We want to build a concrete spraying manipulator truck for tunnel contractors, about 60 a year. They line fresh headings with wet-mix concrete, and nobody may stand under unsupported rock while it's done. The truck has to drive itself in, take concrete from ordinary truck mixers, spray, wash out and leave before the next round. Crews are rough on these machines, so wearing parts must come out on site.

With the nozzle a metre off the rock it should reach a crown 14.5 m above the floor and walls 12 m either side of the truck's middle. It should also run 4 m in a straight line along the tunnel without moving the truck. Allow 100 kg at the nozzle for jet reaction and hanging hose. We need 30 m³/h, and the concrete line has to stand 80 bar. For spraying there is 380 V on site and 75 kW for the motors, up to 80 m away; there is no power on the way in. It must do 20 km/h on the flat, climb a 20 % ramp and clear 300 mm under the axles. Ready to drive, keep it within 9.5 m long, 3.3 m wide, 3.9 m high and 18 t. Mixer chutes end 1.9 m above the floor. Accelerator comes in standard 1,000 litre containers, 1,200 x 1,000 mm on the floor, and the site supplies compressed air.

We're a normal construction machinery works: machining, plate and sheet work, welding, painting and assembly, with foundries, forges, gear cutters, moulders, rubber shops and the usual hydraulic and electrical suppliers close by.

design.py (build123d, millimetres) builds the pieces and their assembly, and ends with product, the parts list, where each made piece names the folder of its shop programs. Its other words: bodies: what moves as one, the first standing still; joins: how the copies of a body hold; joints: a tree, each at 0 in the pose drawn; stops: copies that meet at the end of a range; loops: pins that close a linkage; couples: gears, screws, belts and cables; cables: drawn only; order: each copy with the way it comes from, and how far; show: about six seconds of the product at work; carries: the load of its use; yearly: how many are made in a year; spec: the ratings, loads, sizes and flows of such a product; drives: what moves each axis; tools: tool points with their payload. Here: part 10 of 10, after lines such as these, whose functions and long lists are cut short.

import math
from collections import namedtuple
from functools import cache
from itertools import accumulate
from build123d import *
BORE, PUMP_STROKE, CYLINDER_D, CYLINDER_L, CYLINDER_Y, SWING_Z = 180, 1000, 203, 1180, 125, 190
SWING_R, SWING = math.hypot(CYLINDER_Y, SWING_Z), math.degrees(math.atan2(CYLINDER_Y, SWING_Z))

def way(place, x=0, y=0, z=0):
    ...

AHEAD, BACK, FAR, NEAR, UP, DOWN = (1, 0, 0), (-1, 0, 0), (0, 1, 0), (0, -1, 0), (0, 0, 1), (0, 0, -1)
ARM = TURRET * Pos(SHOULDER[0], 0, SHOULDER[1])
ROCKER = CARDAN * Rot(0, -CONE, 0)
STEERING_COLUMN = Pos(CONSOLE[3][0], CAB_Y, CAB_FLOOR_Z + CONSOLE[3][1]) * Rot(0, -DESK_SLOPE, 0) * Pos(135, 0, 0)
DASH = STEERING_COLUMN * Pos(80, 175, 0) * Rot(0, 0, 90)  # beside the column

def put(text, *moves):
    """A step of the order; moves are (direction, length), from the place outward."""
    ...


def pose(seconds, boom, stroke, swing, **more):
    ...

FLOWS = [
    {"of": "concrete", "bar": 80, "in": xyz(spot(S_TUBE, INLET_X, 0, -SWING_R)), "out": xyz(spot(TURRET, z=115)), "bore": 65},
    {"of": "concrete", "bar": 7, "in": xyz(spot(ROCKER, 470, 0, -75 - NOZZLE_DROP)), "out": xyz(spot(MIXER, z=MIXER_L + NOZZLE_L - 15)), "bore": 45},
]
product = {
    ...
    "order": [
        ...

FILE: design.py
        put("Oil cooler-1", (UP, 20)),
        put("Pump manifold-1", (UP, 20)),
        put("Return filter-1", (UP, 20)),
        put("Brake valve-1", (UP, 20)),
        put("Bolt M10x20-80..83", (UP, 160)),
        put("Bolt M10x20-64..75", (UP, 980)),
        put("Bolt M10x20-76", (UP, 30), (BACK, 60)),
        put("Bolt M10x20-77, Bolt M10x20-79", (UP, 30), (FAR, 50)),
        put("Bolt M10x20-78", (UP, 80), (NEAR, 50)),
        {"group": "cabinet", "steps": [
            put("Cabinet floor-1"),
            put("Cabinet shell-1", (UP, 20)),
            put("Mounting plate-1", (FAR, 20)),
            put("Cabinet top-1", (UP, 20)),
            put("Cover frame-1", (NEAR, 20)),
            put("Round entry seal-1..2", (FAR, 25)),
            put("Floor entry seal-1", (UP, 20), (NEAR, 275)),
            put("Earth lug-1", (NEAR, 350)),
            put("Bolt M10x20-84", (NEAR, 365)),
            put("Nut M10-1", (FAR, 25)),
            put("Main breaker-1", (NEAR, 350)),
            put("Motor starter-1..2", (NEAR, 350)),
            put("Power supply-1", (NEAR, 350)),
            put("Controller-1", (NEAR, 350)),
            put("Safety relay-1", (NEAR, 350)),
            put("Radio receiver-1", (NEAR, 350)),
            put("Branch breaker-1, Relay block-1", (NEAR, 350)),
            put("Pan screw M5x16-1..18", (NEAR, 360)),
            put("Board spacer-1..6", (NEAR, 350)),
            put("Valve driver board-1", (NEAR, 340)),
            put("Pan screw M3x16-1..6", (NEAR, 355)),
            put("Cabinet gasket-1", (NEAR, 20)),
            put("Cabinet cover-1", (NEAR, 20)),
            put("Pan screw M5x16-19..24", (NEAR, 25)),
        ]},
        put("@cabinet", (UP, 20)),
        put("Bolt M10x20-85..88", (UP, 30)),
        put("Earth lug-2", (UP, 20)),
        put("Bolt M10x20-89", (UP, 35)),
        {"group": "hood", "steps": [
            put("Hood wall-1, Hood front wall-1"),
            put("Hood rail-1..4", (UP, 20)),
            put("Hood post-1, Hood post-3, Hood post-5", (NEAR, 20)),
            put("Hood post-2, Hood post-4, Hood post-6", (FAR, 20)),
            put("Hood post-7..8", (BACK, 20)),
            put("Hood post-9..10", (BACK, 60)),
            put("Hood roof-1", (UP, 145)),
            put("Hood sill-1", (NEAR, 20)),
            put("Hood sill-2", (FAR, 20)),
            put("Strut lug-1..2", (BACK, 17), (NEAR, 20)),
            put("Strut lug-3..4", (AHEAD, 17), (NEAR, 20)),
            put("Strut lug-5", (FAR, 17), (BACK, 20)),
            put("Grommet-7", (BACK, 25)),
            put("Grommet-8", (AHEAD, 25)),
            {"group": "near cabinet door", "steps": [
                put("Cabinet door-1"),
                put("Door stile-1..2", (FAR, 40)),
                put("Door rail-1..2", (FAR, 40)),
                put("Strut lug-6", (FAR, 20)),
                put("Hinge flap-1, Hinge leaf-1", (NEAR, 20)),
                put("Hinge flap-2, Hinge leaf-2", (NEAR, 20)),
                put("Door latch-1", (NEAR, 100)),
                put("Gas spring tube-1, Gas spring rod-1", (FAR, 35)),
                put("Shoulder screw-1", (AHEAD, 40)),
            ]},
            put("@near cabinet door", (NEAR, 40)),
            {"group": "far cabinet door", "steps": [
                put("Cabinet door-2"),
                put("Door stile-3..4", (NEAR, 40)),
                put("Door rail-3..4", (NEAR, 40)),
                put("Strut lug-7", (NEAR, 20)),
                put("Hinge flap-3, Hinge leaf-3", (FAR, 20)),
                put("Hinge flap-4, Hinge leaf-4", (FAR, 20)),
                put("Door latch-2", (FAR, 100)),
                put("Gas spring tube-2, Gas spring rod-2", (NEAR, 35)),
                put("Shoulder screw-2", (AHEAD, 40)),
            ]},
            put("@far cabinet door", (FAR, 40)),
            {"group": "near louvred door", "steps": [
                put("Louvred door-1"),
                put("Door stile-5..6", (FAR, 40)),
                put("Door stile-11..12", (FAR, 40)),
                put("Strut lug-8", (FAR, 20)),
                put("Hinge flap-5, Hinge leaf-5", (NEAR, 20)),
                put("Hinge flap-6, Hinge leaf-6", (NEAR, 20)),
                put("Door latch-3", (NEAR, 100)),
                put("Gas spring tube-3, Gas spring rod-3", (FAR, 35)),
                put("Shoulder screw-3", (BACK, 40)),
            ]},
            put("@near louvred door", (NEAR, 40)),
            {"group": "far louvred door", "steps": [
                put("Louvred door-2"),
                put("Door stile-7..8", (NEAR, 40)),
                put("Door stile-13..14", (NEAR, 40)),
                put("Strut lug-9", (NEAR, 20)),
                put("Hinge flap-7, Hinge leaf-7", (FAR, 20)),
                put("Hinge flap-8, Hinge leaf-8", (FAR, 20)),
                put("Door latch-4", (FAR, 100)),
                put("Gas spring tube-4, Gas spring rod-4", (NEAR, 35)),
                put("Shoulder screw-4", (BACK, 40)),
            ]},
            put("@far louvred door", (FAR, 40)),
            {"group": "engine door", "steps": [
                put("Cabinet door-3"),
                put("Door stile-9..10", (BACK, 40)),
                put("Door rail-5..6", (BACK, 40)),
                put("Strut lug-10", (BACK, 20)),
                put("Hinge flap-9, Hinge leaf-9", (AHEAD, 20)),
                put("Hinge flap-10, Hinge leaf-10", (AHEAD, 20)),
                put("Door latch-5", (AHEAD, 100)),
                put("Gas spring tube-5, Gas spring rod-5", (BACK, 35)),
                put("Shoulder screw-5", (NEAR, 40)),
            ]},
            put("@engine door", (AHEAD, 40)),
            put("Shoulder screw-6", (BACK, 30), (FAR, 65), (DOWN, 20)),
            put("Shoulder screw-7", (BACK, 30), (NEAR, 65), (DOWN, 20)),
            put("Shoulder screw-8", (AHEAD, 30), (FAR, 65), (DOWN, 20)),
            put("Shoulder screw-9", (AHEAD, 30), (NEAR, 65), (DOWN, 20)),
            put("Shoulder screw-10", (FAR, 30), (BACK, 65), (DOWN, 20)),
            put("Beacon-1", (UP, 25)),
            put("Nut M10-2", (DOWN, 145)),
        ]},
        put("@hood", (UP, 190)),
        put("Bolt M10x20-90..97", (UP, 30)),
        # On the deck
        {"group": "water tank", "steps": [
            put("Water tank floor-1"),
            put("Water spigot-1", (DOWN, 20)),
            put("Water tank end-1..2", (UP, 20)),
            put("Water tank shell-1", (UP, 475)),
            put("Filler cap-2", (UP, 100)),
        ]},
        put("@water tank", (UP, 60)),
        put("Bolt M10x20-98..102", (UP, 45)),
        {"group": "cab", "steps": [
            put("Cab floor-1"),
            put("Seat box-1", (UP, 20)),
            put("Console front-1", (UP, 560)),
            put("Console side-1..2", (UP, 560)),
            put("Footboard-1..2", (UP, 20)),
            put("Column plate-1..2", (UP, 20)),
            put("Dash bar-1", (NEAR, 20)),
            put("Dash bar-2", (FAR, 20)),
            put("Column plate-3", (UP, 155)),
            put("Column plate-4", (way(DASH, z=1), 20)),
            put("Front cab post-1..2", (UP, 20)),
            put("Rear cab post-1..2", (UP, 20)),
            put("Canopy-1", (UP, 60)),
            put("Travel pedal-1", (NEAR, 120)),
            put("Brake pedal-1", (FAR, 120)),
            put("Bolt M10x20-103..106", (UP, 150), (NEAR, 150)),
            put("Bolt M10x20-107..110", (UP, 150), (FAR, 150)),
            put("Emergency stop-2", (way(STEERING_COLUMN, z=1), 20), (UP, 300), (AHEAD, 300)),
            put("Bolt M10x20-115", (way(STEERING_COLUMN, z=-1), 30), (DOWN, 300), (BACK, 400), (NEAR, 400)),
            put("Signal horn-1", (FAR, 20)),
            put("Dash panel-1", (way(DASH, z=1), 30)),
            put("Bolt M10x20-111..114", (way(DASH, z=1), 30)),
            put("Bolt M10x20-116", (AHEAD, 30), (NEAR, 400)),
            put("Seat-1", (FAR, 20)),
            put("Bolt M12x35-67..70", (UP, 35), (NEAR, 465)),
            put("Nut M12-17..20", (DOWN, 25), (NEAR, 430)),
            put("Steering unit-1, Steering wheel-1", (NEAR, 440)),
            put("Bolt M10x20-117..120", (way(STEERING_COLUMN, z=1), 30), (NEAR, 345)),
        ]},
        put("@cab", (UP, 20)),
        put("Bolt M10x20-121..124", (UP, 27), (AHEAD, 20)),
        put("Bolt M10x20-125..126", (UP, 30)),
        put("Head lamp-1..2", (UP, 195)),
        put("Fuel tank-1", (UP, 20)),
        put("Grease pump-1", (UP, 20)),
        put("Outrigger valve-1", (UP, 20)),
        put("Tote cage-1, Tote bottle-1", (UP, 20)),
        put("Reel stand-1, Reel drum-1, Reel cable-1", (UP, 20)),
        put("Bolt M10x20-127..138, Bolt M10x20-140..146", (UP, 1195)),
        put("Bolt M10x20-139, Bolt M10x20-147..150", (UP, 30), (FAR, 610)),
        {"group": "valve stand", "steps": [
            put("Valve stand face-1"),
            put("Valve stand half-1", (FAR, 20)),
            put("Valve stand half-2", (FAR, 20)),
            put("Emergency stop-3", (BACK, 20)),
            put("Bolt M10x20-151", (AHEAD, 30), (DOWN, 800)),
        ]},
        put("@valve stand", (UP, 650)),
        put("Bolt M10x20-152..155", (UP, 855)),
        put("Deck hatch-1", (UP, 1400)),
        put("Bolt M10x20-160..163", (UP, 30)),
        {"group": "boom rest", "steps": [
            put("Rest foot-1"),
            put("Rest post-1..2", (UP, 20)),
            put("Rest saddle-1", (UP, 20)),
            put("Rest ear-1", (NEAR, 20)),
            put("Rest ear-2", (FAR, 20)),
            put("Rest pad-1", (UP, 20)),
            put("Safety switch-2", (DOWN, 45)),
        ]},
        put("@boom rest", (UP, 20)),
        put("Bolt M10x20-156..159", (UP, 30)),
        put("Near side rail-1", (UP, 20)),
        put("Far side rail-1", (UP, 20)),
        put("Bolt M10x20-164..171", (UP, 455)),
        put("Emergency stop-4", (FAR, 20)),
        put("Bolt M10x20-172", (NEAR, 27), (BACK, 1185)),
        # Slew drive and turret
        put("Slew gearbox case-1, Slew pinion-1, Slew motor case-1, Slew motor shaft-1", (UP, 420)),
        put("Bolt M16x45-47..52", (UP, 140)),
        put("Slewing ring inner-1, Slewing ring gear-1", (UP, 80)),
        put("Bolt M20x100-1..18", (UP, 125)),
        {"group": "turret", "steps": [
            put("Turret base-1"),
            put("Slew dog-1", (DOWN, 20)),
            put("Turret front-1", (UP, 20)),
            put("Turret web-1", (UP, 20)),
            put("Lift lug-1..2", (UP, 20)),
            put("Turret side-1..2", (UP, 20)),
            put("Shoulder ring-1", (NEAR, 20)),
            put("Shoulder ring-2", (FAR, 20)),
            put("Turret rib-1", (NEAR, 20)),
            put("Turret rib-2", (FAR, 20)),
            put("Standoff-3..6", (UP, 20)),
            put("Skirt-1", (UP, 1440)),
            put("Valve shelf-1", (AHEAD, 20)),
            put("Shelf gusset-1..2", (AHEAD, 20)),
        ]},
        put("@turret", (UP, 125)),
        put("Bolt M20x55-5..6, Bolt M20x55-20..22", (UP, 250), (NEAR, 20)),
        put("Bolt M20x55-7", (UP, 250), (FAR, 20)),
        put("Bolt M20x55-8..19", (UP, 165)),
        put("Safety switch-3..4", (UP, 45)),
        put("Swivel body-1, Swivel neck-1", (UP, 385)),
        put("Bolt M10x20-173..174", (UP, 130)),
        put("Small coupling half-5", (AHEAD, 50), (UP, 420)),
        put("Small coupling half-6", (BACK, 90), (DOWN, 20)),
        put("Bolt M12x35-71", (AHEAD, 150), (DOWN, 60), (AHEAD, 355)),
        put("Bolt M12x35-72", (BACK, 50), (UP, 400)),
        put("Boom valve bank-1", (UP, 20)),
        put("Bolt M10x20-175..178", (UP, 250)),
        put("Line filter-1", (AHEAD, 20)),
        put("Bolt M10x20-179..180", (DOWN, 30), (NEAR, 190)),
        put("Bolt M10x20-181", (DOWN, 23), (NEAR, 45)),
        put("Bolt M10x20-182", (DOWN, 23), (FAR, 165)),
        {"group": "valve cover", "steps": [
            put("Valve cover-1"),
            put("Valve cover side-1", (NEAR, 20)),
            put("Valve cover side-2", (FAR, 20)),
        ]},
        put("@valve cover", (UP, 260)),
        put("Bolt M10x20-183, Bolt M10x20-185", (NEAR, 30)),
        put("Bolt M10x20-184, Bolt M10x20-186", (FAR, 30)),
        put("Lift cylinder barrel-1, Lift cylinder rod-1", (BACK, 290), (UP, 20)),
        put("Lift foot pin-1", (NEAR, 530)),
        put("Keeper-1", (AHEAD, 20)),
        put("Bolt M12x25-15..16", (NEAR, 50)),
        put("Base cover-1", (AHEAD, 735)),
        put("Bolt M10x20-187..188", (UP, 27), (NEAR, 20)),
        put("Bolt M10x20-189..190", (UP, 30)),
        # Main arm
        {"group": "main arm", "steps": [
            put("Arm bottom-1"),
            put("Arm diaphragm-1..3", (UP, 20)),
            put("Arm top-1", (UP, 185)),
            put("Arm web-1", (NEAR, 20)),
            put("Arm web-2", (FAR, 20)),
            put("Root cheek-1", (NEAR, 20)),
            put("Root cheek-2", (FAR, 20)),
            put("Nose cheek-1", (NEAR, 20)),
            put("Nose cheek-2", (FAR, 20)),
            put("Shoulder boss-1", (NEAR, 420)),
            put("Sleeve hoop-1..2", (UP, 340)),
            put("Pivot bush-1", (NEAR, 100)),
            put("Pivot bush-2", (FAR, 100)),
            put("Grease nipple-4", (way(ARM, z=-1), 20)),
        ]},
        put("@main arm", (UP, 130)),
        put("Shoulder pin-1", (NEAR, 570)),
        put("Keeper-2", (DOWN, 45), (NEAR, 20)),
        put("Bolt M12x25-17..18", (NEAR, 35)),
        put("Rod pin-1", (NEAR, 450)),
        put("Keeper-3", (DOWN, 45), (NEAR, 90)),
        put("Bolt M12x25-19..20", (NEAR, 105)),
        # Forearm and telescopes
        {"group": "forearm", "steps": [
            put("Inner box half-1"),
            put("Pin boss-1..2", (DOWN, 60)),
            put("Inner box half-2", (DOWN, 60)),
            put("Tip plate-1", (BACK, 20)),
            put("Wear pad-1..6", (UP, 20)),
            put("Wear pad-7..8", (FAR, 20)),
            put("Wear pad-9..14", (DOWN, 20)),
            put("Wear pad-15..16", (NEAR, 20)),
            put("Telescope barrel-1, Telescope stage-1, Telescope rod-1", (AHEAD, 2790)),
            put("Leg pin-3", (NEAR, 170)),
            put("End washer-9", (FAR, 20)),
            put("Bolt M12x25-21", (FAR, 35)),
            {"group": "middle boom", "steps": [
                put("Middle box half-1"),
                put("Middle box half-2", (DOWN, 20)),
                put("Hose arm-3", (FAR, 20)),
                put("Carrier tube-4", (FAR, 20)),
                put("Hose arm-4", (FAR, 20)),
                put("Hose bow-2", (UP, 20)),
                put("Hose arm-5", (NEAR, 20)),
                put("Hose clamp-2", (DOWN, 20)),
                put("Wear pad-17..22", (UP, 20)),
                put("Wear pad-23..24", (FAR, 20)),
                put("Wear pad-25..30", (DOWN, 20)),
                put("Wear pad-31..32", (NEAR, 20)),
            ]},
            put("@middle boom", (BACK, 3675)),
            put("Hose arm-1", (FAR, 20)),
            put("Hose bow-1", (UP, 20)),
            put("Hose arm-2", (NEAR, 20)),
            put("Hose clamp-1", (DOWN, 20)),
            put("Mouth pad-1..6", (BACK, 250), (UP, 50)),
            put("Mouth pad-7", (UP, 120), (BACK, 134), (FAR, 50), (UP, 300)),
            put("Mouth pad-8", (BACK, 134), (FAR, 50), (UP, 300)),
            put("Mouth pad-13..14", (BACK, 204), (DOWN, 100)),
            put("Mouth pad-11..12", (BACK, 134), (DOWN, 100)),
            put("Mouth pad-9..10", (BACK, 64), (DOWN, 100)),
            put("Mouth pad-15", (UP, 120), (BACK, 134), (NEAR, 50), (UP, 300)),
            put("Mouth pad-16", (BACK, 134), (NEAR, 50), (UP, 300)),
            put("Pad screw-1..6", (UP, 20)),
            put("Pad screw-7..8", (FAR, 20)),
            put("Pad screw-9..14", (DOWN, 40)),
            put("Pad screw-15..16", (NEAR, 20)),
            put("Stage pin-1..2", (NEAR, 220)),
            {"group": "outer boom", "steps": [
                put("Outer box half-1"),
                put("Outer box half-2", (DOWN, 20)),
                put("Forearm cheek-1", (NEAR, 20)),
                put("Forearm cheek-2", (FAR, 20)),
                put("Carrier ring-1", (NEAR, 35)),
                put("Carrier ring-2", (FAR, 35)),
                put("Hose portal half-1", (UP, 20)),
                put("Hose portal half-2", (UP, 20)),
                put("Mouth plate-1", (DOWN, 20)),
                put("Lug plate-1", (DOWN, 20)),
                put("Fold lug-1..2", (DOWN, 20)),
                put("Hose clamp plate-1", (DOWN, 20)),
                put("Standoff-7, Standoff-9, Standoff-11", (NEAR, 20)),
                put("Standoff-8, Standoff-10, Standoff-12", (FAR, 20)),
                put("Hose arm-6", (FAR, 20)),
                put("Hose bow-3", (UP, 20)),
                put("Hose clamp-3", (UP, 20)),
            ]},
            put("@outer boom", (AHEAD, 3840)),
            put("Mouth pad-17..22", (BACK, 250), (UP, 50)),
            put("Mouth pad-23", (UP, 120), (BACK, 134), (FAR, 50), (UP, 300)),
            put("Mouth pad-24", (BACK, 134), (FAR, 50), (UP, 300)),
            put("Mouth pad-29..30", (BACK, 204), (DOWN, 100)),
            put("Mouth pad-27..28", (BACK, 134), (DOWN, 100)),
            put("Mouth pad-25..26", (BACK, 64), (DOWN, 100)),
            put("Mouth pad-31", (UP, 120), (BACK, 134), (NEAR, 50), (UP, 300)),
            put("Mouth pad-32", (BACK, 134), (NEAR, 50), (UP, 300)),
            put("Pad screw-17..22", (UP, 20)),
            put("Pad screw-23..24", (FAR, 20)),
            put("Pad screw-25..30", (DOWN, 40)),
            put("Pad screw-31..32", (NEAR, 20)),
            put("Root pin-1", (NEAR, 300)),
            put("End washer-10", (FAR, 20)),
            put("Bolt M12x25-22", (FAR, 35)),
            put("Bush carrier-1", (NEAR, 300)),
            put("Pivot bush-3", (NEAR, 100)),
            put("Pivot bush-4", (FAR, 100)),
            put("Grease nipple-5", (UP, 20), (AHEAD, 150)),
            put("Holding valve-1", (NEAR, 20)),
            put("Bolt M10x20-191..192", (NEAR, 80)),
            put("Fold cylinder barrel-1, Fold cylinder rod-1", (DOWN, 160)),
            put("Fold foot pin-1", (NEAR, 215)),
            put("Keeper-4", (UP, 30), (NEAR, 65)),
            put("Bolt M12x25-23..24", (NEAR, 80)),
            {"group": "hose bolt 1", "steps": [put("Hose U-bolt-1"), put("Nut M10-3..4", (DOWN, 30))]},

            put("@hose bolt 1", (UP, 40)),
            {"group": "hose bolt 2", "steps": [put("Hose U-bolt-2"), put("Nut M10-7..8", (DOWN, 30))]},
            put("@hose bolt 2", (UP, 40)),
            {"group": "hose bolt 3", "steps": [put("Hose U-bolt-3"), put("Nut M10-11..12", (DOWN, 30))]},
            put("@hose bolt 3", (UP, 40)),
            {"group": "hose bolt 4", "steps": [put("Hose U-bolt-4"), put("Nut M10-15..16", (DOWN, 30))]},
            put("@hose bolt 4", (UP, 40)),
            {"group": "hose bolt 5", "steps": [put("Hose U-bolt-5"), put("Nut M10-19..20", (DOWN, 30))]},
            put("@hose bolt 5", (UP, 40)),
            {"group": "hose bolt 6", "steps": [put("Hose U-bolt-6"), put("Nut M10-23..24", (DOWN, 30))]},
            put("@hose bolt 6", (UP, 40)),
            put("Nut M10-5..6, Nut M10-9..10, Nut M10-13..14, Nut M10-17..18, Nut M10-21..22, Nut M10-25..26", (DOWN, 30)),
            {"group": "guard", "steps": [
                put("Guard-1"),
                put("Hose saddle-1..2", (NEAR, 20)),
            ]},
            put("@guard", (UP, 225)),
            put("Bolt M10x20-193, Bolt M10x20-195, Bolt M10x20-197", (NEAR, 30)),
            put("Bolt M10x20-194, Bolt M10x20-196, Bolt M10x20-198", (FAR, 30)),
        ]},
        put("@forearm", (BACK, 80), (UP, 20)),
        put("Elbow pin-1", (NEAR, 370)),
        put("Rod pin-2", (NEAR, 370)),
        put("Keeper-5..6", (UP, 20)),
        put("Bolt M12x25-25..28", (NEAR, 35)),
        put("Arm sleeve-1", (UP, 525)),
        put("Sleeve belly-1", (DOWN, 7), (NEAR, 420)),
        put("Sleeve flap-1", (NEAR, 20)),
        put("Sleeve flap-2", (FAR, 20)),
        {"group": "lamps", "steps": [
            put("Lamp post-1"),
            put("Lamp hood-1", (FAR, 20)),
            put("Lamp hood-2", (FAR, 20)),
            put("Work lamp-1", (DOWN, 2), (BACK, 130)),
            put("Work lamp-2", (DOWN, 125)),
            put("Bolt M10x20-199..200", (UP, 30)),
        ]},
        put("@lamps", (UP, 50)),
        put("Bolt M10x20-201..202", (NEAR, 105)),
        # Spray head
        {"group": "head", "steps": [
            put("Head post-1"),
            put("Bearer cap-9", (UP, 20)),
            put("Roll flange-1", (AHEAD, 20)),
            put("Tilt bracket-1", (NEAR, 20)),
            put("Hose loop-1..2", (BACK, 20)),
            put("Roll actuator case-1, Roll actuator shaft-1", (AHEAD, 20)),
            put("Bolt M12x35-73..77, Bolt M12x35-80", (AHEAD, 45), (UP, 160)),
            put("Bolt M12x35-78..79", (AHEAD, 45), (DOWN, 45)),
            put("Tilt actuator case-1, Tilt actuator shaft-1", (FAR, 50)),
            put("Bolt M12x35-81", (FAR, 45), (UP, 105)),
            put("Bolt M12x35-82..87", (FAR, 330)),
            put("Bolt M12x35-88", (FAR, 45), (DOWN, 105)),
            {"group": "head fork", "steps": [
                put("Inner cheek-1"),
                put("Motor plate-1", (AHEAD, 20)),
                put("Crank bearing plate-1", (UP, 20)),
                put("Outer cheek-1", (NEAR, 20)),
                put("Crank bush-1", (BACK, 30)),
                put("Grease nipple-6", (UP, 90)),
            ]},
            put("@head fork", (NEAR, 20)),
            put("Bolt M12x35-89..94", (NEAR, 190)),
            put("Brush motor case-1, Brush motor shaft-1", (AHEAD, 60)),
            put("Bolt M12x35-95..96", (AHEAD, 35), (UP, 125)),
            put("Bolt M12x35-97..98", (AHEAD, 35), (DOWN, 100)),
            {"group": "eccentric", "steps": [
                put("Eccentric-1"),
                put("Dowel 20x45-1", (BACK, 30)),
            ]},
            put("@eccentric", (BACK, 75)),
            put("Dowel 8x60-1", (NEAR, 120)),
            {"group": "nozzle carrier", "steps": [
                put("Carrier pipe-1"),
                put("Carrier tail-1", (way(ROCKER, x=-1), 360)),
                put("Carrier hanger-1", (way(ROCKER, x=-1), 115)),
                put("Mixing body-1", (way(ROCKER, x=-1), 45)),
                put("Carrier bridge-1", (way(ROCKER, z=1), 160)),
                put("Yaw sleeve-1", (way(ROCKER, z=1), 55)),
                put("Inlet collar-1", ((0.8177, -0.0, -0.5756), 105)),
                put("Yaw bush-1", (way(ROCKER, z=1), 45)),
                put("Yaw bush-2", (way(ROCKER, z=-1), 35), (NEAR, 20)),
                put("Grease nipple-7", (way(ROCKER, x=-1), 20), (way(ROCKER, z=1), 60)),
                put("Tail ball seat-1, Tail ball-1", (way(ROCKER, x=1), 55)),
                {"group": "cardan", "steps": [
                    put("Cardan post-1"),
                    put("Cardan bush-1", (NEAR, 40)),
                    put("Cardan bush-2", (FAR, 40)),
                    put("Grease nipple-8", (way(ROCKER, z=1), 20)),
                ]},
                put("@cardan", (way(ROCKER, z=1), 100)),
                put("End washer-11", (way(ROCKER, z=-1), 13), (NEAR, 20)),
                put("Bolt M12x25-29", (way(ROCKER, z=-1), 35), (NEAR, 20)),
                put("Accelerator inlet-1, Air inlet-1", (way(ROCKER, z=-1), 70)),
                put("Injector ring-1", (way(ROCKER, x=-1), 190)),
                put("Nozzle-1", (way(ROCKER, x=-1), 70)),
                put("Nozzle ring-1", (way(ROCKER, x=-1), 455)),
                put("Bolt M10x20-203..208", (way(ROCKER, x=-1), 455)),
            ]},
            put("@nozzle carrier", (BACK, 325)),
            put("Cardan pin-1", (NEAR, 170)),
        ]},
        put("@head", (BACK, 20)),
        put("Bolt M16x45-53, Bolt M16x45-55", (BACK, 565)),
        put("Bolt M16x45-54, Bolt M16x45-56", (BACK, 55), (UP, 130)),
    ],
    "show": [
        pose(1, (0, 50, -10, 0, 0, 0, 0), 0, 0),
        pose(1.4, (180, 50, -35, 0, 0, 0, 0), 0, 0),
        pose(1.2, (165, 50, -35, 2000, -70, 80, 0), 0, 0),
        pose(1.2, (180, 50, -35, 2000, 0, 70, 720), PUMP_STROKE, 0, steady=True),
        pose(0.3, (183, 50, -35, 2000, 15, 68, 900), PUMP_STROKE, round(2 * SWING, 1), steady=True),
        pose(1.2, (195, 50, -35, 2000, 70, 60, 1620), 0, round(2 * SWING, 1), steady=True),
    ],
    "spec": {"size": [8450, 2950, 3400], "grams": 16300000, "volts": 380, "watts": 75000, "flows": FLOWS},
}
